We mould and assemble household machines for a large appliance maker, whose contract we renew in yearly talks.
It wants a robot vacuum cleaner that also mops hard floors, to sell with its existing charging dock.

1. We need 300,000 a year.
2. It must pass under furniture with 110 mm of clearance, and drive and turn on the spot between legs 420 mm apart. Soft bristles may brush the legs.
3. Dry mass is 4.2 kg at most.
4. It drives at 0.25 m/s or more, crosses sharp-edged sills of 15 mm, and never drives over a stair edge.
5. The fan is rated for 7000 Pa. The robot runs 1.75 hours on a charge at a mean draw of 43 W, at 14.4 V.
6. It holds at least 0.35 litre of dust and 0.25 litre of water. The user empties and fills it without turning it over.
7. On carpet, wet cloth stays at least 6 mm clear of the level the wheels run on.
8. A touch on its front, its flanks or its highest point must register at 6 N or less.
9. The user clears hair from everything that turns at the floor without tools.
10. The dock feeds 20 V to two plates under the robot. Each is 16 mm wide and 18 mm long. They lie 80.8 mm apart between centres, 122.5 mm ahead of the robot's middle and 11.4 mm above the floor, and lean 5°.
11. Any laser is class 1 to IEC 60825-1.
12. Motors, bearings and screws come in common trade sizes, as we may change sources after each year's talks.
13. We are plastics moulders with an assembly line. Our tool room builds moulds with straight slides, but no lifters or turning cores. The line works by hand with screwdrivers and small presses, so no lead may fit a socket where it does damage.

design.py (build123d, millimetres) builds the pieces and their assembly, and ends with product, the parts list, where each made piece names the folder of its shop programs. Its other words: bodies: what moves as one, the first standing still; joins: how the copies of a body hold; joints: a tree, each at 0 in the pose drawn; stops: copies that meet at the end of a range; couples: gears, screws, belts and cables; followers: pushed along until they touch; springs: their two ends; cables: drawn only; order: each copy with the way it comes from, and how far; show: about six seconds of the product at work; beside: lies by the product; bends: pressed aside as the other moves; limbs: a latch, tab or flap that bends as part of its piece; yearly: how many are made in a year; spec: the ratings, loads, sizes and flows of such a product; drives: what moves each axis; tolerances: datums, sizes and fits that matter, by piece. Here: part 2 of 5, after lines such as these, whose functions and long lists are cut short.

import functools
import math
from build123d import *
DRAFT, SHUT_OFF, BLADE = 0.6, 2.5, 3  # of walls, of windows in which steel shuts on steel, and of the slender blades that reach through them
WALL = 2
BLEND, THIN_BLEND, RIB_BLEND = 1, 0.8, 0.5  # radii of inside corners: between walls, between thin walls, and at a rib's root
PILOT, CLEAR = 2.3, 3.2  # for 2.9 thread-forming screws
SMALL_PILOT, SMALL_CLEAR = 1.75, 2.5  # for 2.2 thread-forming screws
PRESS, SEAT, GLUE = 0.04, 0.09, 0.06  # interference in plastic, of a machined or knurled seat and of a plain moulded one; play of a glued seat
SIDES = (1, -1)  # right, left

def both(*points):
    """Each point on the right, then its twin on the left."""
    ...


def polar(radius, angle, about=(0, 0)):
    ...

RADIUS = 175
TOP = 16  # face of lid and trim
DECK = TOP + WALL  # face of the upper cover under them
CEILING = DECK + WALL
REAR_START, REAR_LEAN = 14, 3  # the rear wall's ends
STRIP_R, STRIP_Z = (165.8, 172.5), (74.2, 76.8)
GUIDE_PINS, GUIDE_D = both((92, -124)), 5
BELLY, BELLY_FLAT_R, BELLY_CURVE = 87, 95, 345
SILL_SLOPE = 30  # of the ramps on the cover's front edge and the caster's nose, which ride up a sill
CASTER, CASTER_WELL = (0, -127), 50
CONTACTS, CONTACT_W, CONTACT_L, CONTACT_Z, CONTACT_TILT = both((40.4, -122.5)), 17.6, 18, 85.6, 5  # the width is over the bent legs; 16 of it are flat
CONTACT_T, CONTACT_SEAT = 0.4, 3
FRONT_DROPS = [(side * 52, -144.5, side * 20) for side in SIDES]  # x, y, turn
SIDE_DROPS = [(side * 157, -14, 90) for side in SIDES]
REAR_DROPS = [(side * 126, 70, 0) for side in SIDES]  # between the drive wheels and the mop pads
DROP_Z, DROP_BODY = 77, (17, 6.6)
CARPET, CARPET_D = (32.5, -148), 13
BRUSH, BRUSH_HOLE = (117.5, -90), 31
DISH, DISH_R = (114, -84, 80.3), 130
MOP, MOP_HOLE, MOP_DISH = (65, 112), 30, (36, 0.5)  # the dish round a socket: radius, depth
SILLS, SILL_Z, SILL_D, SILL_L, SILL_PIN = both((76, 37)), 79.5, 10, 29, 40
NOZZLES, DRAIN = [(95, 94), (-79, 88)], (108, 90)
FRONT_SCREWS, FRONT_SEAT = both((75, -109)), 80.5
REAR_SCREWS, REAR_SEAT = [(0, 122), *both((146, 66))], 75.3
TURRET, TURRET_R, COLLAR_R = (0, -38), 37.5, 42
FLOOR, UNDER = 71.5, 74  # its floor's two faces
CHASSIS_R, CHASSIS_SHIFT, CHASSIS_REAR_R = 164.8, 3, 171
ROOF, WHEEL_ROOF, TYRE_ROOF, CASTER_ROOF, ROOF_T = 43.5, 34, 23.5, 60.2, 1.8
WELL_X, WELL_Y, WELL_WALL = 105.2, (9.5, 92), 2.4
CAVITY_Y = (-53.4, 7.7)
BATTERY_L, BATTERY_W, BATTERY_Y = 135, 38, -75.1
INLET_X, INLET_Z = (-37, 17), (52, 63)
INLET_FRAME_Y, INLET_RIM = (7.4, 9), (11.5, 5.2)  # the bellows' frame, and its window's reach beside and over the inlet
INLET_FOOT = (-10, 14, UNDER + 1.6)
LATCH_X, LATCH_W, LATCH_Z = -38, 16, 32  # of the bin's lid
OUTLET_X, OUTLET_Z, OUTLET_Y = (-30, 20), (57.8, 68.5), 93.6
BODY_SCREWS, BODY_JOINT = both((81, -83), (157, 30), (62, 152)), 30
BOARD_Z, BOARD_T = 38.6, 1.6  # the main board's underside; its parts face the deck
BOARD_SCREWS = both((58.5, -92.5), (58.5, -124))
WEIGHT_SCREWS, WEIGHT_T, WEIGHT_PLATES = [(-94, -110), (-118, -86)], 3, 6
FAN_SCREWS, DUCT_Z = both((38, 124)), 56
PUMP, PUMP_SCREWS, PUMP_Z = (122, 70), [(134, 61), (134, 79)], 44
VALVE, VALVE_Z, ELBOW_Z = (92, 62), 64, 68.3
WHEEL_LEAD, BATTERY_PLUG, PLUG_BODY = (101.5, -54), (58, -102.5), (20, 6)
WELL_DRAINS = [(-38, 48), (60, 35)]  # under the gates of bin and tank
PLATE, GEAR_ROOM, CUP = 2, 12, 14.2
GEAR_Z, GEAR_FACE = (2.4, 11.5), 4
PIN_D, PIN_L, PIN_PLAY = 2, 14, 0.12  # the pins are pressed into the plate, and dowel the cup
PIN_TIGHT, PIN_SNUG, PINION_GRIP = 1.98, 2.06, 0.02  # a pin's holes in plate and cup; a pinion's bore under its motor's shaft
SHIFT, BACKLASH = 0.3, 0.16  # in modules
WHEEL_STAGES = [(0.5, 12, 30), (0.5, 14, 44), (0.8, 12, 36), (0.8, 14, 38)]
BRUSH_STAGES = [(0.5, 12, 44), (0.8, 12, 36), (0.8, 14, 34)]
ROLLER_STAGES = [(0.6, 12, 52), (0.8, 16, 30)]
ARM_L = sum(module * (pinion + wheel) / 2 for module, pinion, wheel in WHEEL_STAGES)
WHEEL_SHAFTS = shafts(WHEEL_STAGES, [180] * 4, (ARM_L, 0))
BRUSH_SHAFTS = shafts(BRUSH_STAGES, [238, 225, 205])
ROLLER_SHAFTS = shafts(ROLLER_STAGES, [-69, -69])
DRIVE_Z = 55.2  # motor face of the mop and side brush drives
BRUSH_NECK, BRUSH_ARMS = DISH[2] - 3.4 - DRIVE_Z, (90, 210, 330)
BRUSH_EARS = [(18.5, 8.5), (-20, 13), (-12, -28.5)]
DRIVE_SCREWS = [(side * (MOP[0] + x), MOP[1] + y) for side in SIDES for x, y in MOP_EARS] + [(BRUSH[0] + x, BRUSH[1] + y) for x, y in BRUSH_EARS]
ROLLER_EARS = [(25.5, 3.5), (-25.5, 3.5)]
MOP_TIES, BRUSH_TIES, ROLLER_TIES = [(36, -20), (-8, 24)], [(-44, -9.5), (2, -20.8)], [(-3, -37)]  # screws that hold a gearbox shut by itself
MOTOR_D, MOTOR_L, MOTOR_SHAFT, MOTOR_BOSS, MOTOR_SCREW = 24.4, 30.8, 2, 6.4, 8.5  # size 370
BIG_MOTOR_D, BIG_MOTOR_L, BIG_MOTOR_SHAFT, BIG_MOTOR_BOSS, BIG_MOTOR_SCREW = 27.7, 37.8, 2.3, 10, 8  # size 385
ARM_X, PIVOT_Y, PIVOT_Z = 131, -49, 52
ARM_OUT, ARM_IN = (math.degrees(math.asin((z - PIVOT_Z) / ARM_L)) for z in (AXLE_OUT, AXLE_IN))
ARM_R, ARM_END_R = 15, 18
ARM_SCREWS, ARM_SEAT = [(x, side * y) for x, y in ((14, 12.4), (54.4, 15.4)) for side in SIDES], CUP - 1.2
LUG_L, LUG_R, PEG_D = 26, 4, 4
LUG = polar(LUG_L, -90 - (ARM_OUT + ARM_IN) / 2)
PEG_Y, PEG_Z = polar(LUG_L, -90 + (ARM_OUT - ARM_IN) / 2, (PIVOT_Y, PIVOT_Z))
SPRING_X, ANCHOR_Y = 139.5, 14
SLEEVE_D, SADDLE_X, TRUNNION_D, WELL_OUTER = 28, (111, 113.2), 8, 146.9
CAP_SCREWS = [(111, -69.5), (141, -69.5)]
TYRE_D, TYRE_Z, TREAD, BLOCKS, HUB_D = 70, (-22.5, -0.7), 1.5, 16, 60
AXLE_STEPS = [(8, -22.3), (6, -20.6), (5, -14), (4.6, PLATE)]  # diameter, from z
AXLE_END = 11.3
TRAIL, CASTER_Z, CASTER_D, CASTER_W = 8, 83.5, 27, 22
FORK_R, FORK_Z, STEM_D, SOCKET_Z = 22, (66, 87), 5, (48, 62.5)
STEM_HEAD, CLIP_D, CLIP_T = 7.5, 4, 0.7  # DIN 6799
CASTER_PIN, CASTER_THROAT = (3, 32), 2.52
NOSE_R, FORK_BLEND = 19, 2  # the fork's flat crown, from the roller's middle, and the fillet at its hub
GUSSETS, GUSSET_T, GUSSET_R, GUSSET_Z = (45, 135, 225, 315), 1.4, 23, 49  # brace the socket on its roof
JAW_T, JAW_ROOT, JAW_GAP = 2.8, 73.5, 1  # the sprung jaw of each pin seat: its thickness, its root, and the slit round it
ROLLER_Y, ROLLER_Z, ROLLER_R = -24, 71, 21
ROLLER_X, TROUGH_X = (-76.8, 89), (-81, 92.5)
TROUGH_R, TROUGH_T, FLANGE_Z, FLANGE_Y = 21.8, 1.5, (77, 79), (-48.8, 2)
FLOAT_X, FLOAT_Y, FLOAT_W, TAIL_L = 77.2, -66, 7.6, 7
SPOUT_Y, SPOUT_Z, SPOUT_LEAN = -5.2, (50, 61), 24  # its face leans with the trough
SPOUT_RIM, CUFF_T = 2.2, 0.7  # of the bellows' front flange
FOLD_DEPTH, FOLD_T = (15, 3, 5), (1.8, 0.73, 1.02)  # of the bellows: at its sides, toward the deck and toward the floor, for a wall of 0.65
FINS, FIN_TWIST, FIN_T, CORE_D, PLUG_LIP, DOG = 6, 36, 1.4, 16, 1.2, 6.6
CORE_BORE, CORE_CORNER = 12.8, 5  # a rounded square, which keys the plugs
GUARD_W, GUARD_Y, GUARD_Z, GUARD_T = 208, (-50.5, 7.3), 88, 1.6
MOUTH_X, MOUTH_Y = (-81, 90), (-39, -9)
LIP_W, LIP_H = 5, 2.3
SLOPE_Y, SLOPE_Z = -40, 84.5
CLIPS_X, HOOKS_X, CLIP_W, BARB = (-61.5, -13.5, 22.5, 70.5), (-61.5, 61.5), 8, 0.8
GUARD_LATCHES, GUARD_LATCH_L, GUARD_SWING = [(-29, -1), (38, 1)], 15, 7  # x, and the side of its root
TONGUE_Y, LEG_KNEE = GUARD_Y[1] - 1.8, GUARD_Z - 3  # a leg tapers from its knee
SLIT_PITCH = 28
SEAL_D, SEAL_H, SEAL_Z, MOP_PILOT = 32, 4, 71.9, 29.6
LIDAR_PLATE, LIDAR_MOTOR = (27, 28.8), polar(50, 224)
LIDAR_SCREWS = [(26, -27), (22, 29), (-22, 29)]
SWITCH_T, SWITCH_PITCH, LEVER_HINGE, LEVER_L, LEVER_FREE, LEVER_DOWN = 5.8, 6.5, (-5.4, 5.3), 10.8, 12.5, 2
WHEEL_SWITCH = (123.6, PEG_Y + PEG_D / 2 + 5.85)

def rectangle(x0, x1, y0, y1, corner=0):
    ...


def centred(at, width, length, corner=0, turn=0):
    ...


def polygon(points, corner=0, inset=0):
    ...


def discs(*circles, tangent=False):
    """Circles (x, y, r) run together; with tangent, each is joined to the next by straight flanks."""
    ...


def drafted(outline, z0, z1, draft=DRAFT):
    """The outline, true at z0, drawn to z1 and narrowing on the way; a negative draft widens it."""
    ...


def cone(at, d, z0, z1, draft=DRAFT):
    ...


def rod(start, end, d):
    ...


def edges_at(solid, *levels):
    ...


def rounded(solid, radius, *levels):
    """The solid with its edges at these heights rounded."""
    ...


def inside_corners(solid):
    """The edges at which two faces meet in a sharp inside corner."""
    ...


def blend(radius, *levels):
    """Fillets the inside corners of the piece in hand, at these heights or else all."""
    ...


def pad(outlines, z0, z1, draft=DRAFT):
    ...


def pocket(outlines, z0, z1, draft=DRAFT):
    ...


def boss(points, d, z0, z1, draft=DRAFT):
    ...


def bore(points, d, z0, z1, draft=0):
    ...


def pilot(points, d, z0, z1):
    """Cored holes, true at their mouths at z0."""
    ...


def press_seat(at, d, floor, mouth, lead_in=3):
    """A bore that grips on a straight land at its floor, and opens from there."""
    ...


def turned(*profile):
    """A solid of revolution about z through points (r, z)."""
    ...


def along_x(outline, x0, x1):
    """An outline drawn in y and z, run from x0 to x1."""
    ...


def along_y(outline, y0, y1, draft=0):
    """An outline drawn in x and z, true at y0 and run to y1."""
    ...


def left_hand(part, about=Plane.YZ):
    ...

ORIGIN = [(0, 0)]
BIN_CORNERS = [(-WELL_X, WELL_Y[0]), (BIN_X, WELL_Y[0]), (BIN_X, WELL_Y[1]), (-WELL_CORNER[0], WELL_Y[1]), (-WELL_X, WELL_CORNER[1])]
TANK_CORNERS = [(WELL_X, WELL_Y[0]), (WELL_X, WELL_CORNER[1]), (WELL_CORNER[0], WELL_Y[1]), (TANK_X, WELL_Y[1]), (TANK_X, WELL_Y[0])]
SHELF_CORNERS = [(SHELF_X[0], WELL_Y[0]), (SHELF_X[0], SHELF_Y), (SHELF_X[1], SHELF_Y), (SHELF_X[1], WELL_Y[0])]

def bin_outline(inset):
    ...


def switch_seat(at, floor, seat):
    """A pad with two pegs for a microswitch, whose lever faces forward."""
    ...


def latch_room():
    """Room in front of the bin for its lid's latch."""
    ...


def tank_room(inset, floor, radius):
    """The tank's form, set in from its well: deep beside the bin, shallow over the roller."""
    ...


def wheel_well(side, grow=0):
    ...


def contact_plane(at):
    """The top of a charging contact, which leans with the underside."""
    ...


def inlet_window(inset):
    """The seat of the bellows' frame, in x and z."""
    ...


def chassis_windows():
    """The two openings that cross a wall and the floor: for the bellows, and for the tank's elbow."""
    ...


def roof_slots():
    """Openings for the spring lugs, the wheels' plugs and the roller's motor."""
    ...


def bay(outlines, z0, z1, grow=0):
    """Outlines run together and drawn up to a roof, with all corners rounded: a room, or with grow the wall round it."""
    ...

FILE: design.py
def footed(wall, z, radius):
    """A wall or boss that stands on a floor at the height z, with a fillet round its root."""
    root = min(wall.faces(), key=lambda face: abs(face.center().Z - z))
    with BuildPart(mode=Mode.PRIVATE) as form:
        add(wall)
        with BuildSketch(Plane.XY.offset(z)):
            add(root.moved(Pos(0, 0, -z)))
            offset(amount=radius + 0.1)
        extrude(amount=ROOF_T - 0.1, dir=root.normal_at())
        blend(radius)
    return form.part


def footed_boss(points, d, root, tip, draft):
    tower = footed(cone((0, 0), d, root, tip, draft), root, RIB_BLEND)
    add([Pos(*at) * tower for at in points])


def chassis_tub():
    """Wells for bin and tank, open to the top; bays for wheels, roller, battery and caster, open to the floor."""
    cavity = lambda x1, y1, grow=0: rectangle(-WELL_X - grow, x1 + grow, CAVITY_Y[0] - grow, y1 + grow)
    battery = lambda grow=0: centred((0, BATTERY_Y), BATTERY_L + 2.2 + 2 * grow, BATTERY_W + 1.4 + 2 * grow)
    tyre = lambda side, grow=0: rectangle(side * (WELL_X + 1.8 - grow), side * (ARM_X + 0.9 + grow), -12 - grow, 43 + grow)
    trunnions = lambda grow=0: [rectangle(side * (WELL_OUTER - 1), side * (WELL_OUTER + 4.6 + grow), PIVOT_Y - TRUNNION_D / 2 - 0.35 - grow, PIVOT_Y + TRUNNION_D / 2 + 0.35 + grow) for side in SIDES]
    with BuildPart() as tub:
        with BuildSketch(Plane.XY.offset(FLOOR)):
            Circle(CHASSIS_REAR_R)
            add(rectangle(-RADIUS, RADIUS, -RADIUS, REAR_START + REAR_LEAN + 2), mode=Mode.SUBTRACT)
            with Locations((0, CHASSIS_SHIFT)):
                Circle(CHASSIS_R)
        extrude(amount=UNDER - FLOOR)
        with BuildPart():  # the wall behind the bumper, which gives way to wheels, side brush drive and optics
            boss([(0, CHASSIS_SHIFT)], 2 * CHASSIS_R, FLOOR, CEILING + 0.5)
            bore([(0, CHASSIS_SHIFT)], 2 * CHASSIS_R - 4.8, FLOOR, CEILING, -DRAFT)
            pocket([rectangle(-RADIUS, RADIUS, 21, RADIUS), rectangle(-RADIUS, RADIUS, -74, -40), rectangle(-70, RADIUS, -RADIUS, -60)], FLOOR, CEILING, -DRAFT)
            pocket(rectangle(-RADIUS, 0, -RADIUS, -60), WHEEL_ROOF, CEILING, 0)
        with BuildPart():  # the rear rim
            boss(ORIGIN, 2 * CHASSIS_REAR_R, FLOOR, FLOOR - 10, 1)
            bore(ORIGIN, 2 * CHASSIS_REAR_R - 4.4, FLOOR, FLOOR - 10, -1)
            pocket(rectangle(-RADIUS, RADIUS, -RADIUS, 24), FLOOR, FLOOR - 10, -1)
        with BuildPart():  # the walls round bays and wells, which run into each other
            span = WELL_X + 15
            add(bay([battery(WALL), rectangle(-BATTERY_L / 2 - 1.1 - WALL, span, CAVITY_Y[0] - WALL, 0), rectangle(-span, span, ROLLER_Y, 2 * WELL_Y[0])], FLOOR, ROOF, WALL))
            add([bay(outlines, FLOOR, WHEEL_ROOF, WALL) for outlines in ([wheel_well(1, WALL)], [wheel_well(-1, WALL), cavity(-36, -10, WALL)])])
            pad(polygon([*TANK_CORNERS[:3], *BIN_CORNERS[3:], BIN_CORNERS[0], *SHELF_CORNERS], BLEND + WELL_WALL, -WELL_WALL), FLOOR, CEILING)
            add([bay([outline], FLOOR, PIVOT_Z - TRUNNION_D / 2 - WALL) for outline in trunnions(WALL)])
            blend(BLEND + 0.2)
        add(rounded(cone(CASTER, CASTER_WELL + 2.6, FLOOR, CASTER_ROOF, 2), BLEND + ROOF_T, CASTER_ROOF))
        fillet([edge for edge in inside_corners(solid()) if edge.length > 10 and edge in edges_at(solid(), FLOOR)], BLEND)
        hump = footed(bay([tyre(1, WALL)], FLOOR, TYRE_ROOF, WALL) & cone((0, 0), 2 * RADIUS, 0, WHEEL_ROOF, 0), WHEEL_ROOF, BLEND)
        hump &= drafted(rectangle(WELL_X + 1.8 - WALL, RADIUS, -RADIUS, RADIUS), FLOOR, TOP)
        add([hump, hump.mirror(Plane.YZ)])
        add([rounded(drafted(bin_outline(0), FLOOR, DECK, -DRAFT), BLEND, FLOOR), tank_room(0, 0, BLEND)], mode=Mode.SUBTRACT)
        rooms = [(cavity(WELL_X, CAVITY_Y[1]), ROOF), (battery(), ROOF), (cavity(-36, -10), WHEEL_ROOF), *[(wheel_well(side), WHEEL_ROOF) for side in SIDES], *[(tyre(side), TYRE_ROOF) for side in SIDES]]
        add([bay([outline], UNDER, roof + ROOF_T) for outline, roof in rooms], mode=Mode.SUBTRACT)
        pocket(trunnions(), UNDER, PIVOT_Z)
        add(rounded(cone(CASTER, CASTER_WELL - 1.2, UNDER, CASTER_ROOF + ROOF_T, 2), BLEND, CASTER_ROOF + ROOF_T), mode=Mode.SUBTRACT)
        pocket(rectangle(INLET_X[0] - INLET_RIM[0], INLET_X[1] + INLET_RIM[0], 0, CAVITY_Y[1]), UNDER, ROOF + ROOF_T)  # a square corner for the tongue of the bellows' frame
        pad([rectangle(x + way * (INLET_RIM[0] - 3), x + way * (INLET_RIM[0] + 1.6), INLET_FRAME_Y[0] - 1.7, CAVITY_Y[1] + 0.5) for x, way in zip(INLET_X, (-1, 1))], ROOF + ROOF_T, UNDER)  # back the bellows' frame
        add(chassis_windows(), mode=Mode.SUBTRACT)
        pocket(latch_room(), LATCH_Z + 9, DECK, -DRAFT)
        pocket(rectangle(OUTLET_X[0] - 4, OUTLET_X[1] + 4, WELL_Y[1] - 2, WELL_Y[1] + 4), FLOOR, DECK, -DRAFT)  # slot for the fan duct
        pocket(roof_slots(), WHEEL_ROOF + ROOF_T + BLEND, WHEEL_ROOF, 0)
        add([rod((side * (WELL_OUTER - 1), PIVOT_Y, PIVOT_Z), (side * (WELL_OUTER + 4.3), PIVOT_Y, PIVOT_Z), TRUNNION_D + 0.25) for side in SIDES], mode=Mode.SUBTRACT)
    return tub.part


def suspension_fittings():
    """Saddle, stops, spring post and switch seat of the right wheel."""
    stop_y, stop_z = polar(ARM_END_R, ARM_IN - 90, polar(ARM_L, ARM_IN, (PIVOT_Y, PIVOT_Z)))
    with BuildPart() as fittings:
        pad(rectangle(*SADDLE_X, PIVOT_Y - 16.6, PIVOT_Y + 16.6), WHEEL_ROOF + ROOF_T, PIVOT_Z)
        add(rod((SADDLE_X[0] - 1, PIVOT_Y, PIVOT_Z), (SADDLE_X[1] + 1, PIVOT_Y, PIVOT_Z), SLEEVE_D + 0.25), mode=Mode.SUBTRACT)
        pad(rectangle(ARM_X + 0.6, WELL_OUTER - 0.2, stop_y, stop_y + 2), stop_z, WHEEL_ROOF + ROOF_T, -DRAFT)  # carries the robot's weight
        pad(rectangle(ARM_X + 0.2, ARM_X + 2.6, PEG_Y + LUG_R, PEG_Y + LUG_R + 9), WHEEL_ROOF, PEG_Z - 2.5)  # ends the drop
        pad(rectangle(WELL_OUTER - 1, WELL_OUTER + 0.6, PIVOT_Y - 9, PEG_Y + 2), WHEEL_ROOF + BLEND, PEG_Z - 2.5)  # keeps the spring's hook on its peg
        boss([(SPRING_X, ANCHOR_Y)], PEG_D, CEILING + 0.5, WHEEL_ROOF, -DRAFT)
        pad(rectangle(SPRING_X - 0.9, SPRING_X + 0.9, ANCHOR_Y, ANCHOR_Y + 8), WHEEL_ROOF, PEG_Z + 0.8)
        switch_seat(WHEEL_SWITCH, WHEEL_ROOF, PEG_Z + SWITCH_T / 2)
    return fittings.part


def floor_side_fittings():
    """The right half's contact pedestal, bumper guide, saddles and stop for the roller housing, and saddles for the sill roller."""
    at, (x, y) = CONTACTS[0], SILLS[0]
    with BuildPart() as fittings:
        add(footed(drafted(centred(at, CONTACT_W + 7.4, CONTACT_L + 8.4, 3.7), UNDER, BELLY, 1), UNDER, BLEND))
        add(drafted(centred((0, 0), 60, 60), -CONTACT_T - 0.4, 9, 0).moved(contact_plane(at)), mode=Mode.SUBTRACT)
        add(drafted(centred((0, 0), CONTACT_W - 2.4, CONTACT_L - 0.4), -CONTACT_T, -1.5, 0).moved(contact_plane(at)))
        boss(GUIDE_PINS[:1], GUIDE_D, UNDER, STRIP_Z[1], 0)
        footed_boss(FRONT_SCREWS[:1], 6, UNDER, FRONT_SEAT - 1.7, 1)
        pad([centred((FLOAT_X + way * (FLOAT_W / 2 + 2.2), FLOAT_Y), 3.8, 8) for way in SIDES], UNDER, FLANGE_Z[1], 1)
        pocket(centred((FLOAT_X, FLOAT_Y), FLOAT_W + 10, 4.2), FLANGE_Z[0], BELLY, 0)
        add(rod((FLOAT_X - FLOAT_W / 2 - 5, FLOAT_Y, FLANGE_Z[0]), (FLOAT_X + FLOAT_W / 2 + 5, FLOAT_Y, FLANGE_Z[0]), 4.2), mode=Mode.SUBTRACT)
        pad(centred((20, ROLLER_Y), 1.6, 12), ROOF + ROOF_T, ROLLER_Z - TROUGH_R - TROUGH_T, 0)  # takes a push on the roller housing
        pad([rectangle(x + way * (SILL_L / 2 + 0.3), x + way * (SILL_PIN / 2 + 1.8), y - 2.7, y + 2.7) for way in SIDES], UNDER, SILL_Z + 0.6, 1)
        pocket(centred((x, y), SILL_PIN + 0.4, 2.1), SILL_Z, BELLY, 0)
        add(rod((x - SILL_PIN / 2 - 0.2, y, SILL_Z), (x + SILL_PIN / 2 + 0.2, y, SILL_Z), 2.1), mode=Mode.SUBTRACT)
    return fittings.part


def socket_gussets():
    """Ribs that carry a knock on the caster from its socket to the wall of its well.."""
    root = STEM_D / 2 + 1.5
    flank = polygon([(root, GUSSET_Z), (GUSSET_R, CASTER_ROOF), (root, CASTER_ROOF)])
    gusset = drafted(rectangle(0, GUSSET_R, -GUSSET_T / 2, GUSSET_T / 2), CASTER_ROOF, GUSSET_Z) & along_y(flank, -GUSSET_T, GUSSET_T)
    return [Location((*CASTER, 0), angle) * gusset for angle in GUSSETS]


def make_chassis():
    """One tub that carries everything.."""
    lidar = [(TURRET[0] + x, TURRET[1] + y) for x, y in LIDAR_SCREWS]
    towers = [(DRIVE_SCREWS, DRIVE_Z + 2 * PLATE, FLOOR), (BOARD_SCREWS[:2], BOARD_Z, ROOF), (BOARD_SCREWS[2:], BOARD_Z, FLOOR), (lidar, LIDAR_PLATE[1], ROOF), (FAN_SCREWS, DUCT_Z + 1.8, FLOOR), (PUMP_SCREWS, PUMP_Z, FLOOR)]
    with BuildPart() as chassis:
        add(chassis_tub())
        halves = [*suspension_fittings().solids(), *floor_side_fittings().solids()]
        add(halves + [half.mirror(Plane.YZ) for half in halves])
        with BuildPart():  # seats and screw bosses
            tapered = [*[(points, 5.8, top, base, 1.5) for points, top, base in towers], (BODY_SCREWS, 9.4, BODY_JOINT, FLOOR, DRAFT), ([CASTER], STEM_D + 4.6, SOCKET_Z[0], CASTER_ROOF, DRAFT)]
            for points, d, top, base, draft in tapered:
                footed_boss(points, d + 2 * (base - top) * math.tan(math.radians(draft)), base, top, draft)
            boss([CASTER], STEM_D + 4.9, CASTER_ROOF + ROOF_T, SOCKET_Z[1])  # bears on the fork's hub
            add(socket_gussets())
            footed_boss(REAR_SCREWS + both(*CAP_SCREWS), 6, FLOOR, FLOOR - 8.5, 1)
            footed_boss(WEIGHT_SCREWS, 6, UNDER, UNDER + 6.8, 1)
            boss([VALVE], 9, FLOOR, FLOOR - 1.2, 0)
            boss(both(MOP), SEAL_D + 3.6, UNDER, SEAL_Z + SEAL_H, 0)  # seats of the mop seals
            boss(both(MOP), SEAL_D + 3.6, FLOOR, FLOOR - 1.2, 0)
            footed_boss([BRUSH], BRUSH_HOLE - 1.4, UNDER, DISH[2] - 0.6, 1)  # ring and ribs that keep hair from the side brush's shaft
            bore([BRUSH], BRUSH_HOLE - 4.6, UNDER, DISH[2], -1)
            pad([centred(polar(11.3, angle, BRUSH), 5, 1.3, turn=angle) for angle in range(0, 360, 60)], UNDER, UNDER + 3, 1)
            pad(rectangle(OUTLET_X[0] + 0.3, OUTLET_X[1] - 0.3, OUTLET_Y, OUTLET_Y + 1.8), FLOOR, OUTLET_Z[1])  # sill of the fan duct
        # pilot holes; tall towers are cored from the other side
        add([cone(at, PILOT, top, min(base + 2, top + 10.5)) for points, top, base in towers for at in points], mode=Mode.SUBTRACT)
        add([cone(at, 3.2, top + 12, UNDER, -1.5) for points, top, base in towers for at in points if base - top > 20], mode=Mode.SUBTRACT)
        bore(BODY_SCREWS, 6.2, BODY_JOINT + WALL, UNDER, -DRAFT)
        ceiling = drafted(centred((0, 0), 60, 60), -CONTACT_SEAT, 9, 0)
        hollows = [drafted(centred(at, CONTACT_W + 3.6, CONTACT_L + 4.6, 1.8), FLOOR, CONTACT_Z, 1).cut(ceiling.moved(contact_plane(at))).solid() for at in CONTACTS]
        add([hollow.fillet(THIN_BLEND, hollow.faces().sort_by(Axis.Z)[-1].edges()) for hollow in hollows], mode=Mode.SUBTRACT)
        pocket([centred((x + way * (CONTACT_W / 2 - 0.1), y), 1, 7) for x, y in CONTACTS for way in SIDES], CONTACT_Z - 4, BELLY, 0)
        pocket([centred(BATTERY_PLUG, *PLUG_BODY), *[centred((x, y), *DROP_BODY, 0, turn) for x, y, turn in FRONT_DROPS + SIDE_DROPS + REAR_DROPS]], FLOOR - BLEND, UNDER, 0)
        holes = [(BODY_SCREWS, CLEAR, BODY_JOINT, UNDER), ([VALVE], 6 - SEAT, FLOOR - 1.2, UNDER), (both(MOP), SEAL_D, SEAL_Z, BELLY),
                 ([CARPET], CARPET_D - 2 - SEAT, FLOOR, UNDER), ([BRUSH], 16.4, FLOOR, BELLY), (both(MOP), MOP_PILOT + 0.2, FLOOR - 1.2, UNDER), (NOZZLES, 4 - SEAT, FLOOR, UNDER),
                 (WELL_DRAINS, 8, FLOOR, UNDER), ([DRAIN], 4, FLOOR, UNDER)]
        cored = [(FRONT_SCREWS, PILOT, FRONT_SEAT - 1.7, FLOOR), (REAR_SCREWS + both(*CAP_SCREWS), PILOT, UNDER, FLOOR - 7.2), (WEIGHT_SCREWS, PILOT, FLOOR, UNDER + 5.6), ([CASTER], STEM_D + 0.42, *SOCKET_Z[::-1])]
        add([cone(at, d, z0, z1, draft) for kind, draft in ((holes, 0), (cored, DRAFT)) for points, d, z0, z1 in kind for at in points], mode=Mode.SUBTRACT)
    return chassis.part


# ---- Gears and gearboxes

@functools.cache
def teeth(module, count, shift):
    """An involute gear of 20 degrees, with a tooth on +x."""
    pressure = math.radians(20)
    pitch_r = module * count / 2
    base, root, tip = pitch_r * math.cos(pressure), pitch_r + module * (shift - 1.25), pitch_r + module * (shift + 1)
    involute = lambda angle: math.tan(angle) - angle
    half = lambda r: math.degrees((math.pi / 2 + 2 * shift * math.tan(pressure) - BACKLASH / 2) / count + involute(pressure) - involute(math.acos(min(base / r, 1))))
    foot = root + 0.25 * module
    flank = [foot, (max(foot, base) + tip) / 2 - 0.25 * module, tip]
    edges = []
    for k in range(count):
        at, step = 360 * k / count, 360 / count
        rise, fall = [polar(r, at - half(r)) for r in flank], [polar(r, at + half(r)) for r in flank[::-1]]
        edges += [Edge.make_three_point_arc(*rise), Edge.make_line(rise[-1], fall[0]), Edge.make_three_point_arc(*fall),
                  Edge.make_three_point_arc(fall[-1], polar(root, at + step / 2), polar(foot, at + step - half(foot)))]
    return Face(Wire(edges))


def pinion(stage):
    return teeth(stage[0], stage[1], SHIFT)


def wheel(stage):
    return teeth(stage[0], stage[2], -SHIFT)


def core_out(stage, hub_d, z0, z1):
    """Thins a wheel to a web between its rim and its hub."""
    rim_d = stage[0] * (stage[2] - 3.1) - 3.2
    if rim_d - hub_d > 3:
        add(cone((0, 0), rim_d, z0, z1, 3).cut(cone((0, 0), hub_d, z0, z1, -3)), mode=Mode.SUBTRACT)


def step_gear(driven, driving):
    """The wheel of one stage and the pinion of the next, running on a steel pin."""
    with BuildPart() as gear:
        pad(wheel(driven), GEAR_Z[0], GEAR_Z[0] + GEAR_FACE, 0)
        pad(pinion(driving), GEAR_Z[0] + GEAR_FACE, GEAR_Z[1], 0)
        core_out(driven, 5, GEAR_Z[0], GEAR_Z[0] + GEAR_FACE - 2)
        bore(ORIGIN, PIN_D + PIN_PLAY, 0, CUP)
    return gear.part


def make_first_gear():
    return step_gear(*WHEEL_STAGES[0:2])


def make_second_gear():
    return step_gear(*WHEEL_STAGES[1:3])


def make_third_gear():
    return step_gear(*WHEEL_STAGES[2:4])


def make_roller_step_gear():
    return step_gear(*ROLLER_STAGES)


def motor_pinion(stage, shaft):
    with BuildPart() as gear:
        pad(pinion(stage), 0, GEAR_FACE + 0.2, 0)
        bore(ORIGIN, shaft - PINION_GRIP, 0, GEAR_FACE + 0.2)
    return gear.part


def make_motor_pinion():
    return motor_pinion(WHEEL_STAGES[0], MOTOR_SHAFT)


def make_roller_pinion():
    return motor_pinion(ROLLER_STAGES[0], BIG_MOTOR_SHAFT)


def across(places):
    """The heading square to the first stage, along which the motor's screws lie."""
    return math.degrees(math.atan2(places[1][1] - places[0][1], places[1][0] - places[0][0])) + 90


def motor_screws(places, spacing=MOTOR_SCREW):
    return [polar(way * spacing, across(places), places[0]) for way in SIDES]


def gear_room(stages, places, grow=0):
    """Round rooms for the motor's screws and for each wheel."""
    radii = [11.7] + [module * (count / 2 + 1 - SHIFT) + 0.6 for module, _, count in stages]
    return [(*at, r + grow) for at, r in zip(places, radii)]


def ear_outline(circles, ear):
    """An ear from a case's nearest room to a screw."""
    x, y, r = min(circles, key=lambda circle: math.dist(ear, circle[:2]) - circle[2])
    return discs((x, y, 5), (*ear, 3.4), tangent=True)


def eared(circles, ears):
    with BuildSketch() as outline:
        add(discs(*circles))
        for ear in ears:
            add(ear_outline(circles, ear))
    return outline.sketch


def lead_in(points, d, mouth, depth):
    """A chamfer on each hole's mouth; depth is signed along z."""
    bore(points, d + 2 * abs(depth), mouth, mouth + depth, 45)


def pin_seats(places, in_cup):
    """A thrust face for each step gear, round the hole of its pin."""
    pins, face = places[1:-1], GEAR_Z[1] + 0.15 if in_cup else GEAR_Z[0] - 0.15
    boss(pins, 4.2, GEAR_ROOM if in_cup else PLATE, face, 0)
    if in_cup:
        boss(pins, 4.6, CUP, PIN_L + 1, 20)
        bore(pins, PIN_SNUG, face, PIN_L + 0.1)
        lead_in(pins, PIN_SNUG, face, 0.5)
    else:
        bore(pins, PIN_TIGHT, face, 0)
        boss([at for at in pins if math.dist(at, places[0]) > MOTOR_D / 2], 3.4, 0, -0.8, 3)  # a cap, or else the motor's face, stops each pin


def cup_outline(stages, places, grow):
    """The gears' rooms, with the waists between them rounded."""
    rooms = gear_room(stages, places, grow)
    with BuildSketch() as outline:
        add(discs(*rooms))
        waists = outline.vertices().filter_by(lambda corner: sum(abs(math.dist((corner.X, corner.Y), (x, y)) - r) < 0.001 for x, y, r in rooms) > 1)
        fillet(waists, THIN_BLEND + 1.7 - grow)
    return outline.sketch


def gear_cup(stages, places, ears, ties, clear):
    with BuildPart() as cup:
        add(rounded(drafted(cup_outline(stages, places, 1.7), PLATE, CUP, 1), THIN_BLEND + 1.6, CUP))
        pad([ear_outline(gear_room(stages, places, 1.7), ear) for ear in ears + ties], PLATE, 2 * PLATE, 0)
        blend(RIB_BLEND, 2 * PLATE)
        add(rounded(drafted(cup_outline(stages, places, 0.1), PLATE, GEAR_ROOM, 1), THIN_BLEND, GEAR_ROOM), mode=Mode.SUBTRACT)
        pin_seats(places, True)
        bore(ears, clear, PLATE, 2 * PLATE)
        bore(ties, SMALL_CLEAR, PLATE, 2 * PLATE)
    return cup.part


def screw_bosses(points):
    """On a plate's back, for the screws through its cup."""
    boss(points, 4.8, 0, -3.6, 1)
    pilot(points, SMALL_PILOT, PLATE, -3.6)


def motor_plate(stages, places, ears, ties, clear, motor_boss=MOTOR_BOSS, spacing=MOTOR_SCREW):
    with BuildPart() as plate:
        pad(eared(gear_room(stages, places, 1.7), ears + ties), PLATE, 0, 0)
        bore(places[:1], motor_boss + 0.1, 0, PLATE)
        bore(motor_screws(places, spacing), 2.8, 0, PLATE)
        pin_seats(places, False)
        bore(ears, clear, 0, PLATE)
        screw_bosses(ties)
    return plate.part


# ---- Wheel arms. The pivot is the origin, x points to the axle and z outward.

def arm_outline(inset=0):
    return discs((0, 0, ARM_R - inset), (*WHEEL_SHAFTS[3], ARM_END_R - inset), (ARM_L, 0, ARM_END_R - inset), tangent=True)


@functools.cache
def make_right_arm_plate():
    """Carries the motor inside its pivot sleeve, the axle's bearings and the spring lug.."""
    axle, collar = [(ARM_L, 0)], SADDLE_X[1] + 0.2 - ARM_X
    with BuildPart() as plate:
        pad([arm_outline(), discs((0, 0, 8), (*LUG, LUG_R), tangent=True)], PLATE, 0, 1)
        boss(ORIGIN, 2 * ARM_R - 0.2, 0, collar, 0.8)
        boss(ORIGIN, SLEEVE_D, collar, collar - 3, 1)
        add(rounded(cone((0, 0), MOTOR_D + 0.3, 0, collar - 3, -DRAFT), RIB_BLEND + 0.1, 0), mode=Mode.SUBTRACT)  # within the chamfer of the motor's can
        boss([LUG], PEG_D, PLATE, WELL_OUTER - ARM_X - 1.5, DRAFT)
        boss([LUG], PEG_D, 0, -5, 0)  # works the drop switch
        add(footed(cone(axle[0], 15.4, 0, AXLE_STEPS[2][1], 1), 0, BLEND))
        bore(axle, 9, PLATE - 5, AXLE_STEPS[2][1], -1)
        press_seat(axle[0], 11 - SEAT, PLATE - 5, PLATE)
        press_seat(axle[0], 11 - SEAT, AXLE_STEPS[2][1] + 5, AXLE_STEPS[2][1])
        bore(ORIGIN, MOTOR_BOSS + 0.1, 0, PLATE)
        bore(motor_screws(WHEEL_SHAFTS), 2.8, 0, PLATE)
        pin_seats(WHEEL_SHAFTS, False)
        screw_bosses(ARM_SCREWS)
    return plate.part


def make_left_arm_plate():
    return left_hand(make_right_arm_plate(), Plane.XZ)


def make_arm_housing():
    shoulder = WELL_OUTER - ARM_X - 0.5
    with BuildPart() as housing:
        pad(arm_outline(), PLATE, CUP, 1)
        fillet(housing.faces().sort_by(Axis.Z)[-1].edges(), 1.5)
        pocket(arm_outline(1.5), PLATE, GEAR_ROOM, 1)
        blend(THIN_BLEND, GEAR_ROOM)
        boss(ARM_SCREWS, 4.6, PLATE, GEAR_ROOM, -DRAFT)
        bore(ARM_SCREWS, SMALL_CLEAR, PLATE, ARM_SEAT, DRAFT)
        pocket([discs((x, y, 2.3), (x, 2 * y, 2.3), tangent=True) for x, y in ARM_SCREWS], ARM_SEAT, CUP, 0)  # seats of the screws' heads
        pin_seats(WHEEL_SHAFTS, True)
        boss(ORIGIN, 12, CUP, shoulder, 0)
        boss(ORIGIN, TRUNNION_D, shoulder, shoulder + 3, 0)
        bore(ORIGIN, 4.4, shoulder + 3, CUP, 1)
    return housing.part


@functools.cache
def make_right_pivot_cap():
    """Closes both saddles of a wheel arm.."""
    outer = WELL_OUTER + 0.3
    with BuildPart() as cap:
        pad(polygon([(107.5, -74.5), (145, -74.5), (outer + 3.6, -60), (outer + 3.6, PIVOT_Y + 4), (outer - 0.6, PIVOT_Y + 4), (outer - 0.6, PIVOT_Y - 1), (ARM_X - 1, PIVOT_Y - 1), (ARM_X - 1, PIVOT_Y + 16), (107.5, PIVOT_Y + 16)]), UNDER, UNDER + 2.8, 1)
        pad([rectangle(SADDLE_X[0] - 0.1, SADDLE_X[1], PIVOT_Y - 16, PIVOT_Y + 15.9), rectangle(outer, outer + 2.6, PIVOT_Y - 3.9, PIVOT_Y + 3.9)], UNDER, PIVOT_Z + 1.8)
        add([rod((SADDLE_X[0] - 1, PIVOT_Y, PIVOT_Z), (SADDLE_X[1] + 1, PIVOT_Y, PIVOT_Z), SLEEVE_D + 0.25), rod((outer - 1, PIVOT_Y, PIVOT_Z), (outer + 4, PIVOT_Y, PIVOT_Z), TRUNNION_D + 0.25)], mode=Mode.SUBTRACT)
        pocket(centred((outer + 1.3, PIVOT_Y), 4, 10), PIVOT_Z, PIVOT_Z + 2.9, 0)
        pad(rectangle(SADDLE_X[1] - 1, ARM_X - 2, PIVOT_Y - 9, PIVOT_Y - 7.4), UNDER, UNDER - 5, 1)
        bore(CAP_SCREWS, CLEAR, UNDER, UNDER + 1.8)
        bore(CAP_SCREWS, 5.8, UNDER + 1.8, UNDER + 2.8)
    return cap.part


def make_left_pivot_cap():
    return left_hand(make_right_pivot_cap())


def make_axle_gear():
    with BuildPart() as gear:
        pad(wheel(WHEEL_STAGES[3]), GEAR_Z[1] - 4.5, GEAR_Z[1], 0)
        core_out(WHEEL_STAGES[3], 9, GEAR_Z[1] - 4.5, GEAR_Z[1] - 2.2)
        boss(ORIGIN, 9, GEAR_Z[1] - 4.5, PLATE + 0.5, 1)
        boss(ORIGIN, 6.8, PLATE + 0.5, PLATE, 0)
        bore(ORIGIN, AXLE_STEPS[3][0] - 2 * PRESS, PLATE, GEAR_Z[1])
        lead_in(ORIGIN, AXLE_STEPS[3][0] - 2 * PRESS, PLATE, 0.4)
    return gear.part


def make_axle():
    """Knurled in the hub and in the gear. Its seat, ground to h5, slides through both bearings, and the gear closes the stack."""
    with BuildPart() as axle:
        for (d, z0), z1 in zip(AXLE_STEPS, [z for _, z in AXLE_STEPS[1:]] + [AXLE_END]):
            boss(ORIGIN, d, z0, z1, 0)
        chamfer(axle.edges().group_by(Axis.Z)[-1], 0.3)
    return axle.part


@functools.cache
def make_hub():
    face, edge = TYRE_Z[0], TYRE_Z[1] - 0.3
    with BuildPart() as hub:
        add(turned((0, face + 0.2), (HUB_D / 2 - 6, face + 0.9), (HUB_D / 2 - 4, face), (HUB_D / 2 - 0.25, face), (HUB_D / 2, edge), (HUB_D / 2 - 1.7, edge), (HUB_D / 2 - 2.2, face + 2.6), (0, face + 2.2)))
        boss(ORIGIN, 10.6, face + 2, AXLE_STEPS[2][1] - 0.6, 1)
        blend(BLEND)
        pad([centred(polar(HUB_D / 2 - 0.3, angle), 2, 3, turn=angle) for angle in range(0, 360, 45)], edge, face + 4, 1)  # key the tyre
        pad([centred(polar(16.6, angle), 24, 1.3, turn=angle) for angle in range(0, 360, 60)], face + 2, face + 6.5, 1)
        bore(ORIGIN, AXLE_STEPS[1][0] - 2 * PRESS, face, 0)
        bore(ORIGIN, AXLE_STEPS[0][0] + 0.3, face, AXLE_STEPS[1][1])
    return hub.part


def make_tyre():
    """Two staggered rows of blocks, moulded over the hub."""
    middle, r = sum(TYRE_Z) / 2, TYRE_D / 2
    with BuildPart() as tyre:
        with BuildSketch(Plane.XZ) as section:
            Polygon((HUB_D / 2 - 1, TYRE_Z[0]), (r - 0.3, TYRE_Z[0]), (r, middle), (r - 0.3, TYRE_Z[1] - 0.3), (HUB_D / 2 - 1, TYRE_Z[1] - 0.3), align=None)
            fillet(section.vertices().group_by(Axis.X)[1], 1.2)
        revolve(axis=Axis.Z)
        for row, (end, way) in enumerate(zip(TYRE_Z, SIDES)):
            gaps = [centred(polar(r, angle), 2 * TREAD, 5.6, turn=angle) for angle in (360 * (k + row / 2) / BLOCKS for k in range(BLOCKS))]
            pocket(gaps, middle - way * 0.8, end - way, -1.5)
        add(make_hub(), mode=Mode.SUBTRACT)
    return tyre.part

# ---- Caster and sill rollers

def jaw_slits():
    """They free a jaw in each cheek of the fork, on the side of the pin that the floor doesn't press.."""
    back, face, top = CASTER_W / 2 + 2.2, CASTER_PIN[0] / 2 - TRAIL, FORK_Z[1] + 1
    jaws = drafted(rectangle(-back, back, -TRAIL, face + JAW_T), JAW_ROOT, top).cut(drafted(rectangle(-FORK_R, FORK_R, -FORK_R, face), CASTER_Z, FORK_Z[0]))
    return drafted(rectangle(-back - JAW_GAP, back + JAW_GAP, face - JAW_GAP - 0.1, face + JAW_T + JAW_GAP), JAW_ROOT, top, -BLADE).cut(jaws)


def make_caster_fork():
    base, top = FORK_Z
    slot = lambda grow: rectangle(-CASTER_W / 2 - 0.4 - grow, CASTER_W / 2 + 0.4 + grow, -2 * FORK_R, CASTER_D / 2 - TRAIL + 0.8 + grow, 1 + grow)

    def dome(inset):
        with BuildPart(mode=Mode.PRIVATE) as form:
            with BuildSketch(Plane.XZ) as section:
                Polygon((0, base), (FORK_R - inset, base), (FORK_R - 1.6 - inset, top - inset), (0, top - inset), align=None)
                fillet(section.vertices().group_by(Axis.Y)[-1].sort_by(Axis.X)[-1], 6 - inset)
            revolve(axis=Axis.Z)
            crown = NOSE_R - inset * math.tan(math.radians(SILL_SLOPE / 2))
            add(cone((0, -TRAIL), 2 * crown, top - inset, base, SILL_SLOPE - 90), mode=Mode.INTERSECT)  # the nose rides up a sill
        return form.part

    with BuildPart() as fork:
        add(dome(0))
        add(rounded(drafted(slot(0), base + WALL, top, -DRAFT), THIN_BLEND, base + WALL), mode=Mode.SUBTRACT)
        with BuildPart(mode=Mode.SUBTRACT):
            add(dome(1.8))
            pocket([slot(1.8), rectangle(-FORK_R, FORK_R, -FORK_R, -TRAIL - 4.5)], base, top, -DRAFT)
            pocket(rectangle(-FORK_R, FORK_R, -FORK_R, -TRAIL + 3.6), CASTER_Z - 3, top, -1)  # seats of the pin
        add(footed(cone((0, 0), STEM_D + 4.4, base, SOCKET_Z[1] + 0.2, 1), base, FORK_BLEND))
        bore(ORIGIN, STEM_D + 0.3 - 2 * PRESS, SOCKET_Z[1], base + WALL)
        d, reach = CASTER_PIN[0] + 0.02, CASTER_PIN[1] / 2 + 0.2  # roller and pin snap in, and pull out to be freed of hair
        add(rod((-reach, -TRAIL, CASTER_Z), (reach, -TRAIL, CASTER_Z), d), mode=Mode.SUBTRACT)
        pocket(centred((0, -TRAIL), 2 * reach, CASTER_THROAT), CASTER_Z, top, 0)
        add(along_x(polygon([(-TRAIL + way * half, z) for way, half, z in ((-1, CASTER_THROAT / 2, CASTER_Z + 1.2), (1, CASTER_THROAT / 2, CASTER_Z + 1.2), (1, 2, top), (-1, 2, top))]), -reach, reach), mode=Mode.SUBTRACT)
        add(jaw_slits(), mode=Mode.SUBTRACT)
        pocket([rectangle(side * (reach - 2), side * reach, -TRAIL, -TRAIL + 2.1) for side in SIDES], CASTER_Z - 0.9, top, -DRAFT)  # lets the pin follow its jaws
    return fork.part


def make_caster_stem():
    """Knurled in the fork, with a groove for a DIN 6799 clip.."""
    with BuildPart() as stem:
        boss(ORIGIN, STEM_HEAD, FORK_Z[0] + WALL, FORK_Z[0] + WALL + 1.2, 0)
        boss(ORIGIN, STEM_D + 0.3, FORK_Z[0] + WALL, SOCKET_Z[1] + 0.2, 0)
        boss(ORIGIN, STEM_D, SOCKET_Z[1] + 0.2, SOCKET_Z[0] - 2.5, 0)
        chamfer(stem.edges().group_by(Axis.Z)[0], 0.3)
        add(turned((CLIP_D / 2, SOCKET_Z[0] - 0.2), (STEM_D, SOCKET_Z[0] - 0.2), (STEM_D, SOCKET_Z[0] - 0.25 - CLIP_T), (CLIP_D / 2, SOCKET_Z[0] - 0.25 - CLIP_T)), mode=Mode.SUBTRACT)
    return stem.part


def barrel(d, end_d, length):
    with BuildPart(mode=Mode.PRIVATE) as form:
        with BuildSketch(Plane.XZ):
            with BuildLine():
                ThreePointArc((end_d / 2, -length / 2), (d / 2, 0), (end_d / 2, length / 2))
                Polyline((end_d / 2, length / 2), (0, length / 2), (0, -length / 2), (end_d / 2, -length / 2))
            make_face()
        revolve(axis=Axis.Z)
    return form.part


def make_caster_roller():
    with BuildPart() as roller:
        add(barrel(CASTER_D, CASTER_D - 4.5, CASTER_W))
        for way in SIDES:
            add(turned((3.3, way * CASTER_W / 2), (CASTER_D / 2 - 3.9, way * CASTER_W / 2), (CASTER_D / 2 - 4.1, way * 1.2), (3.5, way * 1.2)), mode=Mode.SUBTRACT)
            blend(BLEND, way * 1.2)
            bore(ORIGIN, 3.15, 0, way * CASTER_W, -DRAFT)
    return roller.part


def make_sill_roller():
    with BuildPart() as roller:
        add(turned((1.08, 0), (1.23, -SILL_L / 2), (SILL_D / 2 - 0.5, -SILL_L / 2), (SILL_D / 2, 0), (SILL_D / 2 - 0.5, SILL_L / 2), (1.23, SILL_L / 2)))
    return roller.part


# ---- Main roller

def trough(r, top):
    """A half round about the roller, open to the floor, in y and z."""
    with BuildSketch() as outline:
        with BuildLine():
            arc = CenterArc((ROLLER_Y, ROLLER_Z), r, 181, 178)
            lean = (top - (arc @ 0).Y) * math.tan(math.radians(1))
            Polyline(arc @ 1, ((arc @ 1).X + lean, top), ((arc @ 0).X - lean, top), arc @ 0)
        make_face()
    return outline.sketch


def end_cap_seat():
    return drafted(centred((TROUGH_X[1] - 1, ROLLER_Y), 5, 10.2), ROLLER_Z - 5, BELLY, -BLADE)


def housing_cores():
    """The way to the bin, and the pilot holes for the gearbox."""
    pilots = [cone((ROLLER_Y - u, ROLLER_Z + v), SMALL_PILOT, TROUGH_X[0], TROUGH_X[0] + 6.2).moved(Plane.YZ.location) for u, v in ROLLER_EARS]
    return [along_y(rectangle(*INLET_X, *SPOUT_Z, 3), 0, ROLLER_Y + 5, DRAFT), *pilots]


SPOUT = Location((0, SPOUT_Y, sum(SPOUT_Z) / 2), (-90 - SPOUT_LEAN, 0, 0))  # z leaves its face
INLET_H, NECK = INLET_Z[1] - INLET_Z[0], (2, 1.2)  # the bellows' wall within its frame


def duct_ring(wide, high, lean=0):
    """The air way's section, grown sideways and in height, as it lies on a leaning face."""
    half = (INLET_H / 2 + high) / math.cos(math.radians(lean))
    return rectangle(INLET_X[0] - wide, INLET_X[1] + wide, -half, half, 3 + high)


def make_roller_housing():
    """Floats on two arms."""
    low, high = FLANGE_Z
    ears = [(ROLLER_Y - u, ROLLER_Z + v) for u, v in ROLLER_EARS]
    with BuildPart() as housing:
        add(along_x(trough(TROUGH_R + TROUGH_T, low), *TROUGH_X))
        pocket(rectangle(TROUGH_X[1], RADIUS, -RADIUS, RADIUS), low, ROOF, -DRAFT)
        pad(rectangle(*TROUGH_X, *FLANGE_Y), low, high, 0)
        pad([centred((x + way * (CLIP_W / 2 + 1), FLANGE_Y[1]), 2, 3) for x, way in zip(CLIPS_X[::3], (-1, 1))], low, high, 0)  # locate the guard's legs
        pad([rectangle(x - CLIP_W / 2, x + CLIP_W / 2, FLANGE_Y[1], TONGUE_Y) for x, _ in GUARD_LATCHES], low, high, 0)  # tongues for its latches
        with BuildPart():  # the spout, with a cheek on each side of the bellows' flange
            pad(rectangle(INLET_X[0] - SPOUT_RIM - 1.6, INLET_X[1] + SPOUT_RIM + 1.6, ROLLER_Y + 8, ROLLER_Y + TROUGH_R + TROUGH_T + 0.1), low, SPOUT_Z[0] - SPOUT_RIM)
            add([drafted(rectangle(INLET_X[0] - reach, INLET_X[1] + reach, -30, 30), z, 30, 0).moved(SPOUT) for reach, z in ((SPOUT_RIM + 0.1, 0), (10, 0.6))], mode=Mode.SUBTRACT)
        for y, z in ears:
            add(along_x(discs((y, z, 2.3), (y, low - 0.2, 2.35), tangent=True), TROUGH_X[0], TROUGH_X[0] + 7))
        pocket(rectangle(TROUGH_X[0], 0, -RADIUS, RADIUS), high, BELLY, 0)
        for side in SIDES:
            x = side * FLOAT_X
            pad(rectangle(x - FLOAT_W / 2, x + FLOAT_W / 2, FLOAT_Y - TAIL_L, FLANGE_Y[0] + 2.5), low - 2, high - 0.3, 0)
            add(rod((x - FLOAT_W / 2 - 3.8, FLOAT_Y, low), (x + FLOAT_W / 2 + 3.8, FLOAT_Y, low), 4))
        with BuildPart(mode=Mode.SUBTRACT):
            add(along_x(trough(TROUGH_R, BELLY), TROUGH_X[0] - 1, TROUGH_X[1]))
            pocket(rectangle(TROUGH_X[1] - 1.15, RADIUS, -RADIUS, RADIUS), high, ROOF, -3)  # the end wall leans, so that the roller tilts out
            fillet(edges().filter_by(GeomType.ELLIPSE), THIN_BLEND)
            pad(rectangle(TROUGH_X[0], TROUGH_X[0] + 1, ROLLER_Y - 1, ROLLER_Y + 1), high, BELLY, 0)
        add([end_cap_seat(), *housing_cores()], mode=Mode.SUBTRACT)
    return housing.part


def make_roller_gear_plate():
    """It shuts the suction chamber's end, up to the guard. The roller's axis is the origin, z points outward, y to the floor.."""
    with BuildPart() as plate:
        add((along_x(trough(TROUGH_R + TROUGH_T, GUARD_Z), TROUGH_X[0] - PLATE, TROUGH_X[0]) & guard_form(GUARD_T + 0.2)).moved(ROLLER_DRIVE.inverse()))
        add(motor_plate(ROLLER_STAGES, ROLLER_SHAFTS, ROLLER_EARS, ROLLER_TIES, SMALL_CLEAR, BIG_MOTOR_BOSS, BIG_MOTOR_SCREW))
        boss(ORIGIN, 22.6, 0, PLATE - 5.8, 1)
        bore(ORIGIN, 19 - SEAT, PLATE, PLATE - 5)
        bore(ORIGIN, 16.5, PLATE, -5)
        pin_seats(ROLLER_SHAFTS, False)
        bore(ROLLER_EARS, SMALL_CLEAR, 0, PLATE)
    return plate.part


def make_roller_gear_cover():
    with BuildPart() as cover:
        add(gear_cup(ROLLER_STAGES, ROLLER_SHAFTS, ROLLER_EARS, ROLLER_TIES, SMALL_CLEAR))
        boss(ORIGIN, 3.6, GEAR_ROOM, GEAR_Z[0] + 4.9, 1)  # keeps the drive gear in its bearing
    return cover.part


def make_roller_drive_gear():
    """Runs in a 6800 bearing, and ends in the square dog that drives the roller and lets it tilt out.."""
    with BuildPart() as gear:
        pad(wheel(ROLLER_STAGES[1]), GEAR_Z[0], GEAR_Z[0] + 4.6, 0)
        core_out(ROLLER_STAGES[1], 10, GEAR_Z[0] + 4.6, GEAR_Z[0] + 2.2)
        boss(ORIGIN, 12.4, GEAR_Z[0], PLATE, 0)
        boss(ORIGIN, 10 + SEAT, PLATE, PLATE - 5.6, 0)
        pad(centred((0, 0), DOG, DOG, 0.8), PLATE - 5.6, -5.8, 0)
        pad(centred((0, 0), DOG, DOG, 0.8), -5.8, -10, 7.5)
        bore(ORIGIN, 3, -10, GEAR_Z[0] + 2.6, DRAFT)
    return gear.part


ROLLER_L = ROLLER_X[1] - ROLLER_X[0]


def core_bore(grow=0):
    return centred((0, 0), CORE_BORE + 2 * grow, CORE_BORE + 2 * grow, CORE_CORNER + grow)


def make_roller_tube():
    """An extrusion, along z from the driven end.."""
    with BuildPart() as core:
        boss(ORIGIN, CORE_D, PLUG_LIP, ROLLER_L - PLUG_LIP, 0)
        pocket(core_bore(), 0, ROLLER_L, 0)
    return core.part


def tube_plug(depth):
    boss(ORIGIN, CORE_D + 2, 0, PLUG_LIP, 0)
    pad(core_bore(-GLUE), PLUG_LIP, depth, 0)
    chamfer(edges().group_by(Axis.Z)[-1], 0.4)


def make_roller_drive_plug():
    """Its square socket takes the dog.."""
    with BuildPart() as plug:
        tube_plug(9)
        pocket(centred((0, 0), DOG + 0.25, DOG + 0.25, 0.6), 0, 9)
    return plug.part


def make_roller_idle_plug():
    """The seat of a 685 bearing.."""
    with BuildPart() as plug:
        tube_plug(7)
        bore(ORIGIN, 11 - SEAT, 0, 5)
        bore(ORIGIN, 9, 5, 7)
    return plug.part


def make_roller_fins():
    """A rubber sleeve with six fins in a chevron, moulded over the tube."""
    half = ROLLER_L / 2
    with BuildPart() as fins:
        with BuildSketch(mode=Mode.PRIVATE) as star:
            Circle(CORE_D / 2 + 1.6)
            with PolarLocations(ROLLER_R / 2, FINS, FIN_TWIST / 2):
                Rectangle(ROLLER_R - 0.1, FIN_T)
        add(Solid.extrude_linear_with_rotation(star.face().moved(Pos(0, 0, half)), (0, 0, half), (0, 0, half - PLUG_LIP - 0.5), -FIN_TWIST))
        mirror(about=Plane.XY.offset(half))
        bore(ORIGIN, CORE_D, 0, ROLLER_L)
    return fins.part


def make_roller_end_cap():
    """Its stub carries the idle bearing, its square lies in the housing.."""
    with BuildPart() as cap:
        boss(ORIGIN, 22, 0.3, 1.3, 0)
        boss(ORIGIN, 6.8, 0.3, 0, 0)
        boss(ORIGIN, 5 + SEAT, 0, -5, 0)
        pad(centred((0, 0), 10, 10, 1), 1.3, 4.3, 0)
        bore(ORIGIN, 6.6, 4.3, 1.6)
        bore(ORIGIN, 2, 1.6, -3.8)
    return cap.part


def guard_form(inset):
    return along_x(polygon([(GUARD_Y[0] - 3, SLOPE_Z - 1 - inset), (SLOPE_Y, GUARD_Z - inset), (MOUTH_Y[1] + LIP_W, GUARD_Z - inset), (GUARD_Y[1] + 3, GUARD_Z - 1.5 - inset), (GUARD_Y[1] + 3, ROOF), (GUARD_Y[0] - 3, ROOF)]), -RADIUS, RADIUS)


def clip_windows():
    """The openings beside the guard's hooks and legs, and the finger window of each latch."""
    def window(x0, x1, edge, way, depth, foot):
        ends = [[rise * math.tan(math.radians(angle)) for angle in (BLADE, DRAFT)] + [foot + rise] for rise in (0, GUARD_Z + 1 - foot)]
        return Solid.make_loft([rectangle(x0 - lean, x1 + lean, edge - way * (depth + lean), edge + way * (0.2 + draft)).wire().moved(Pos(0, 0, z)) for lean, draft, z in ends], True)

    hooks = [window(x - CLIP_W / 2, x + CLIP_W / 2, FLANGE_Y[0], -1, 1.3, FLANGE_Z[0] - 0.15) for x in HOOKS_X]
    legs = [window(x - CLIP_W / 2 - 0.4, x + CLIP_W / 2 + 0.4, FLANGE_Y[1], 1, 2.3, LEG_KNEE) for x in CLIPS_X]
    return hooks + legs + [window(*sorted((x + root * GUARD_LATCH_L, x - root * (CLIP_W / 2 + 3))), TONGUE_Y + 0.1, 1, 5, FLANGE_Z[0] - 0.1) for x, root in GUARD_LATCHES]


def make_brush_guard():
    """Two hooks take the housing's front edge, and it swings shut onto four legs. A fingertip draws each latch back, with 4 N."""
    low, high = FLANGE_Z
    outline = lambda inset: rectangle(-GUARD_W / 2 + inset, GUARD_W / 2 - inset, GUARD_Y[0] + inset, GUARD_Y[1] - inset, 5.5 - inset)
    with BuildSketch() as ribs:  # seal on the housing's rim
        add(rectangle(-RADIUS, TROUGH_X[1], ROLLER_Y - 23.3, ROLLER_Y + 23.3, 2.4))
        add(rectangle(-RADIUS, TROUGH_X[1] - 1.4, ROLLER_Y - 21.9, ROLLER_Y + 21.9, 1), mode=Mode.SUBTRACT)
        add(rectangle(-RADIUS, TROUGH_X[0] + 0.3, -RADIUS, RADIUS), mode=Mode.SUBTRACT)
    with BuildPart() as guard:
        pad(outline(0), high, GUARD_Z + 1, 1)
        add(guard_form(0), mode=Mode.INTERSECT)
        with BuildPart(mode=Mode.SUBTRACT):
            pad(outline(1.5), high, GUARD_Z, 1)
            add(guard_form(GUARD_T), mode=Mode.INTERSECT)
            pocket(ribs.sketch, high, GUARD_Z, -DRAFT)
        blend(THIN_BLEND - 0.2)
        pad(centred((TROUGH_X[1] - 0.7, ROLLER_Y), 1.4, 8), high, ROLLER_Z + 5.15, 0)  # holds the end cap down
        pocket(rectangle(*MOUTH_X, *MOUTH_Y, 1), GUARD_Z - GUARD_T, GUARD_Z, 0)
        section = lambda x, edge, way, *points: along_x(polygon([(edge + way * out, z) for out, z in points]), x - CLIP_W / 2 + 0.3, x + CLIP_W / 2 - 0.3)
        add([section(x, FLANGE_Y[0], -1, (0.2, high + 0.5), (1.58, high + 0.5), (1.45, low - 2.6), (0.2, low - 2.6)) for x in HOOKS_X])
        add([section(x, FLANGE_Y[1], 1, (0.2, LEG_KNEE), (0.2, GUARD_Z - 2), (1.58, GUARD_Z - 2), (1.45, low - 2.6), (0.3, low - 2.6)) for x in CLIPS_X])
        add([section(x, TONGUE_Y, 1, (0.3, high + 0.5), (1.75, high + 0.5), (1.7, low - 2.4), (0.3, low - 2.4)) for x, _ in GUARD_LATCHES])
        add(clip_windows(), mode=Mode.SUBTRACT)
        pocket([rectangle(x - root * CLIP_W / 2, x - root * (CLIP_W / 2 + 3), TONGUE_Y, GUARD_Y[1] + 1) for x, root in GUARD_LATCHES], high, GUARD_Z, -DRAFT)  # free the latches' ends
        add([section(x, FLANGE_Y[0], -1, (0.5, low - 0.15), (0.5, low - 2.6), (0.2, low - 2.6), (-BARB, low - 1.6), (-BARB, low - 0.15)) for x in HOOKS_X])
        add([section(x, TONGUE_Y, 1, (0.6, low - 0.1), (0.6, low - 2.4), (0.3, low - 2.4), (-BARB, low - 0.5), (-BARB, low - 0.1)) for x, _ in GUARD_LATCHES])
    return guard.part


def make_guard_apron():
    """Lies on the guard's front slope; y runs up the slope."""
    middle = sum(MOUTH_X) / 2
    with BuildPart() as apron:
        pad(rectangle(*MOUTH_X, 0, 13.4, 0.8), 0, 1.1, 0)
        pocket([rectangle(middle + k * SLIT_PITCH - 0.6, middle + k * SLIT_PITCH + 0.6, 2, 14) for k in range(-2, 3)], 0, 1.1, 0)
    return apron.part


LIP_SECTION = [(0, 0), (LIP_W, 0), (LIP_W, 0.8), (2.4, 0.8), (1.6, LIP_H), (0, LIP_H)]


def make_guard_lip():
    """A rubber profile that wipes the floor behind the roller."""
    with BuildPart() as lip:
        add(along_x(polygon(LIP_SECTION), *MOUTH_X))
    return lip.part


def inlet_face(y):
    return Location((0, y, sum(INLET_Z) / 2), (-90, 0, 0))


def make_inlet_frame():
    """The bellows is moulded onto it. It slides into the chassis, and backs the flange that seals on the bin.."""
    (front, back), (x, y, foot), top = INLET_FRAME_Y, INLET_FOOT, INLET_Z[0] - INLET_RIM[1]
    with BuildPart() as plate:
        add(along_y(inlet_window(0.15), front, back))
        add(along_y(rectangle(x - 10, x + 10, top - 1.3, top + 1.3), front, front - 1.5))  # its tongue lies before the wall
        add([along_y(rectangle(x - 10, x + 10, UNDER, foot), front, back), along_y(rectangle(x - 10, x + 10, FLOOR + 0.5, foot), back, back + 1.75)])
        add(along_y(rectangle(x - 10, x + 10, UNDER, foot), back + 1.75, y + 2, DRAFT))  # its heel lies under the floor
        add(drafted(duct_ring(*NECK), -1, back, 0).moved(inlet_face(front)), mode=Mode.SUBTRACT)
    return plate.part


def bellows_fold(skin):
    """All that lies within the fold, from the bore (skin 0) to the outside (1)."""
    half = INLET_H / 2 / math.cos(math.radians(SPOUT_LEAN))
    runs = [((SPOUT * Pos(0, way * half, CUFF_T)).position, Vector(0, INLET_FRAME_Y[0], z), way) for way, z in zip(SIDES, INLET_Z)]
    rings = [duct_ring(skin * FOLD_T[0], skin * FOLD_T[1], SPOUT_LEAN).wire().moved(SPOUT)]
    for share, crest in ((0, 0), (0.5, 1), (1, 0)):
        wide, *highs = [crest * depth + skin * wall for depth, wall in zip(FOLD_DEPTH, FOLD_T)]
        top, foot = [start + (end - start) * share - Vector(0, 0, way * high) for (start, end, way), high in zip(runs, highs)]
        reach, lean = (foot - top).length / 2, math.degrees(math.atan2(foot.Y - top.Y, foot.Z - top.Z))
        rings.append(rectangle(INLET_X[0] - wide, INLET_X[1] + wide, -reach, reach, 3 + 3 * crest + skin * FOLD_T[1]).wire().moved(Location((top + foot) / 2, (-90 - lean, 0, 0))))
    return Solid.make_loft(rings, True)


def make_bellows():
    """Of TPE, Shore A 20, moulded onto the inlet's frame. Its one deep fold takes 0.05 N m to let the roller down, of the 0.1 N m that the housing's weight gives.."""
    front, thick = inlet_face(INLET_FRAME_Y[0]), INLET_FRAME_Y[1] - INLET_FRAME_Y[0]
    with BuildPart() as bellows:
        add(bellows_fold(1))
        add(drafted(duct_ring(SPOUT_RIM, SPOUT_RIM, SPOUT_LEAN), 0, CUFF_T, 0).moved(SPOUT))
        add([drafted(duct_ring(*NECK), 0, thick, 0).moved(front), drafted(duct_ring(4, 4), thick, thick + 1.1, 0).moved(front)])
        add([bellows_fold(0), drafted(duct_ring(0, 0), 0, 2 * thick, 0).moved(front)], mode=Mode.SUBTRACT)
    return bellows.part


# ---- Side brush drive, about its output

def make_brush_case():
    neck = BRUSH_NECK
    with BuildPart() as case:
        add(gear_cup(BRUSH_STAGES, BRUSH_SHAFTS, BRUSH_EARS, BRUSH_TIES, CLEAR))
        boss(ORIGIN, 16, CUP, neck, 1)
        blend(THIN_BLEND, CUP)
        bore(ORIGIN, 12 - SEAT, neck, neck - 8)
        bore(ORIGIN, 9, GEAR_ROOM, neck)
    return case.part


def make_brush_plate():
    with BuildPart() as plate:
        add(motor_plate(BRUSH_STAGES, BRUSH_SHAFTS, BRUSH_EARS, BRUSH_TIES, CLEAR))
        boss(ORIGIN, 9.6, 0, -1, 0)
        bore(ORIGIN, 6.2, PLATE, -1)
    return plate.part
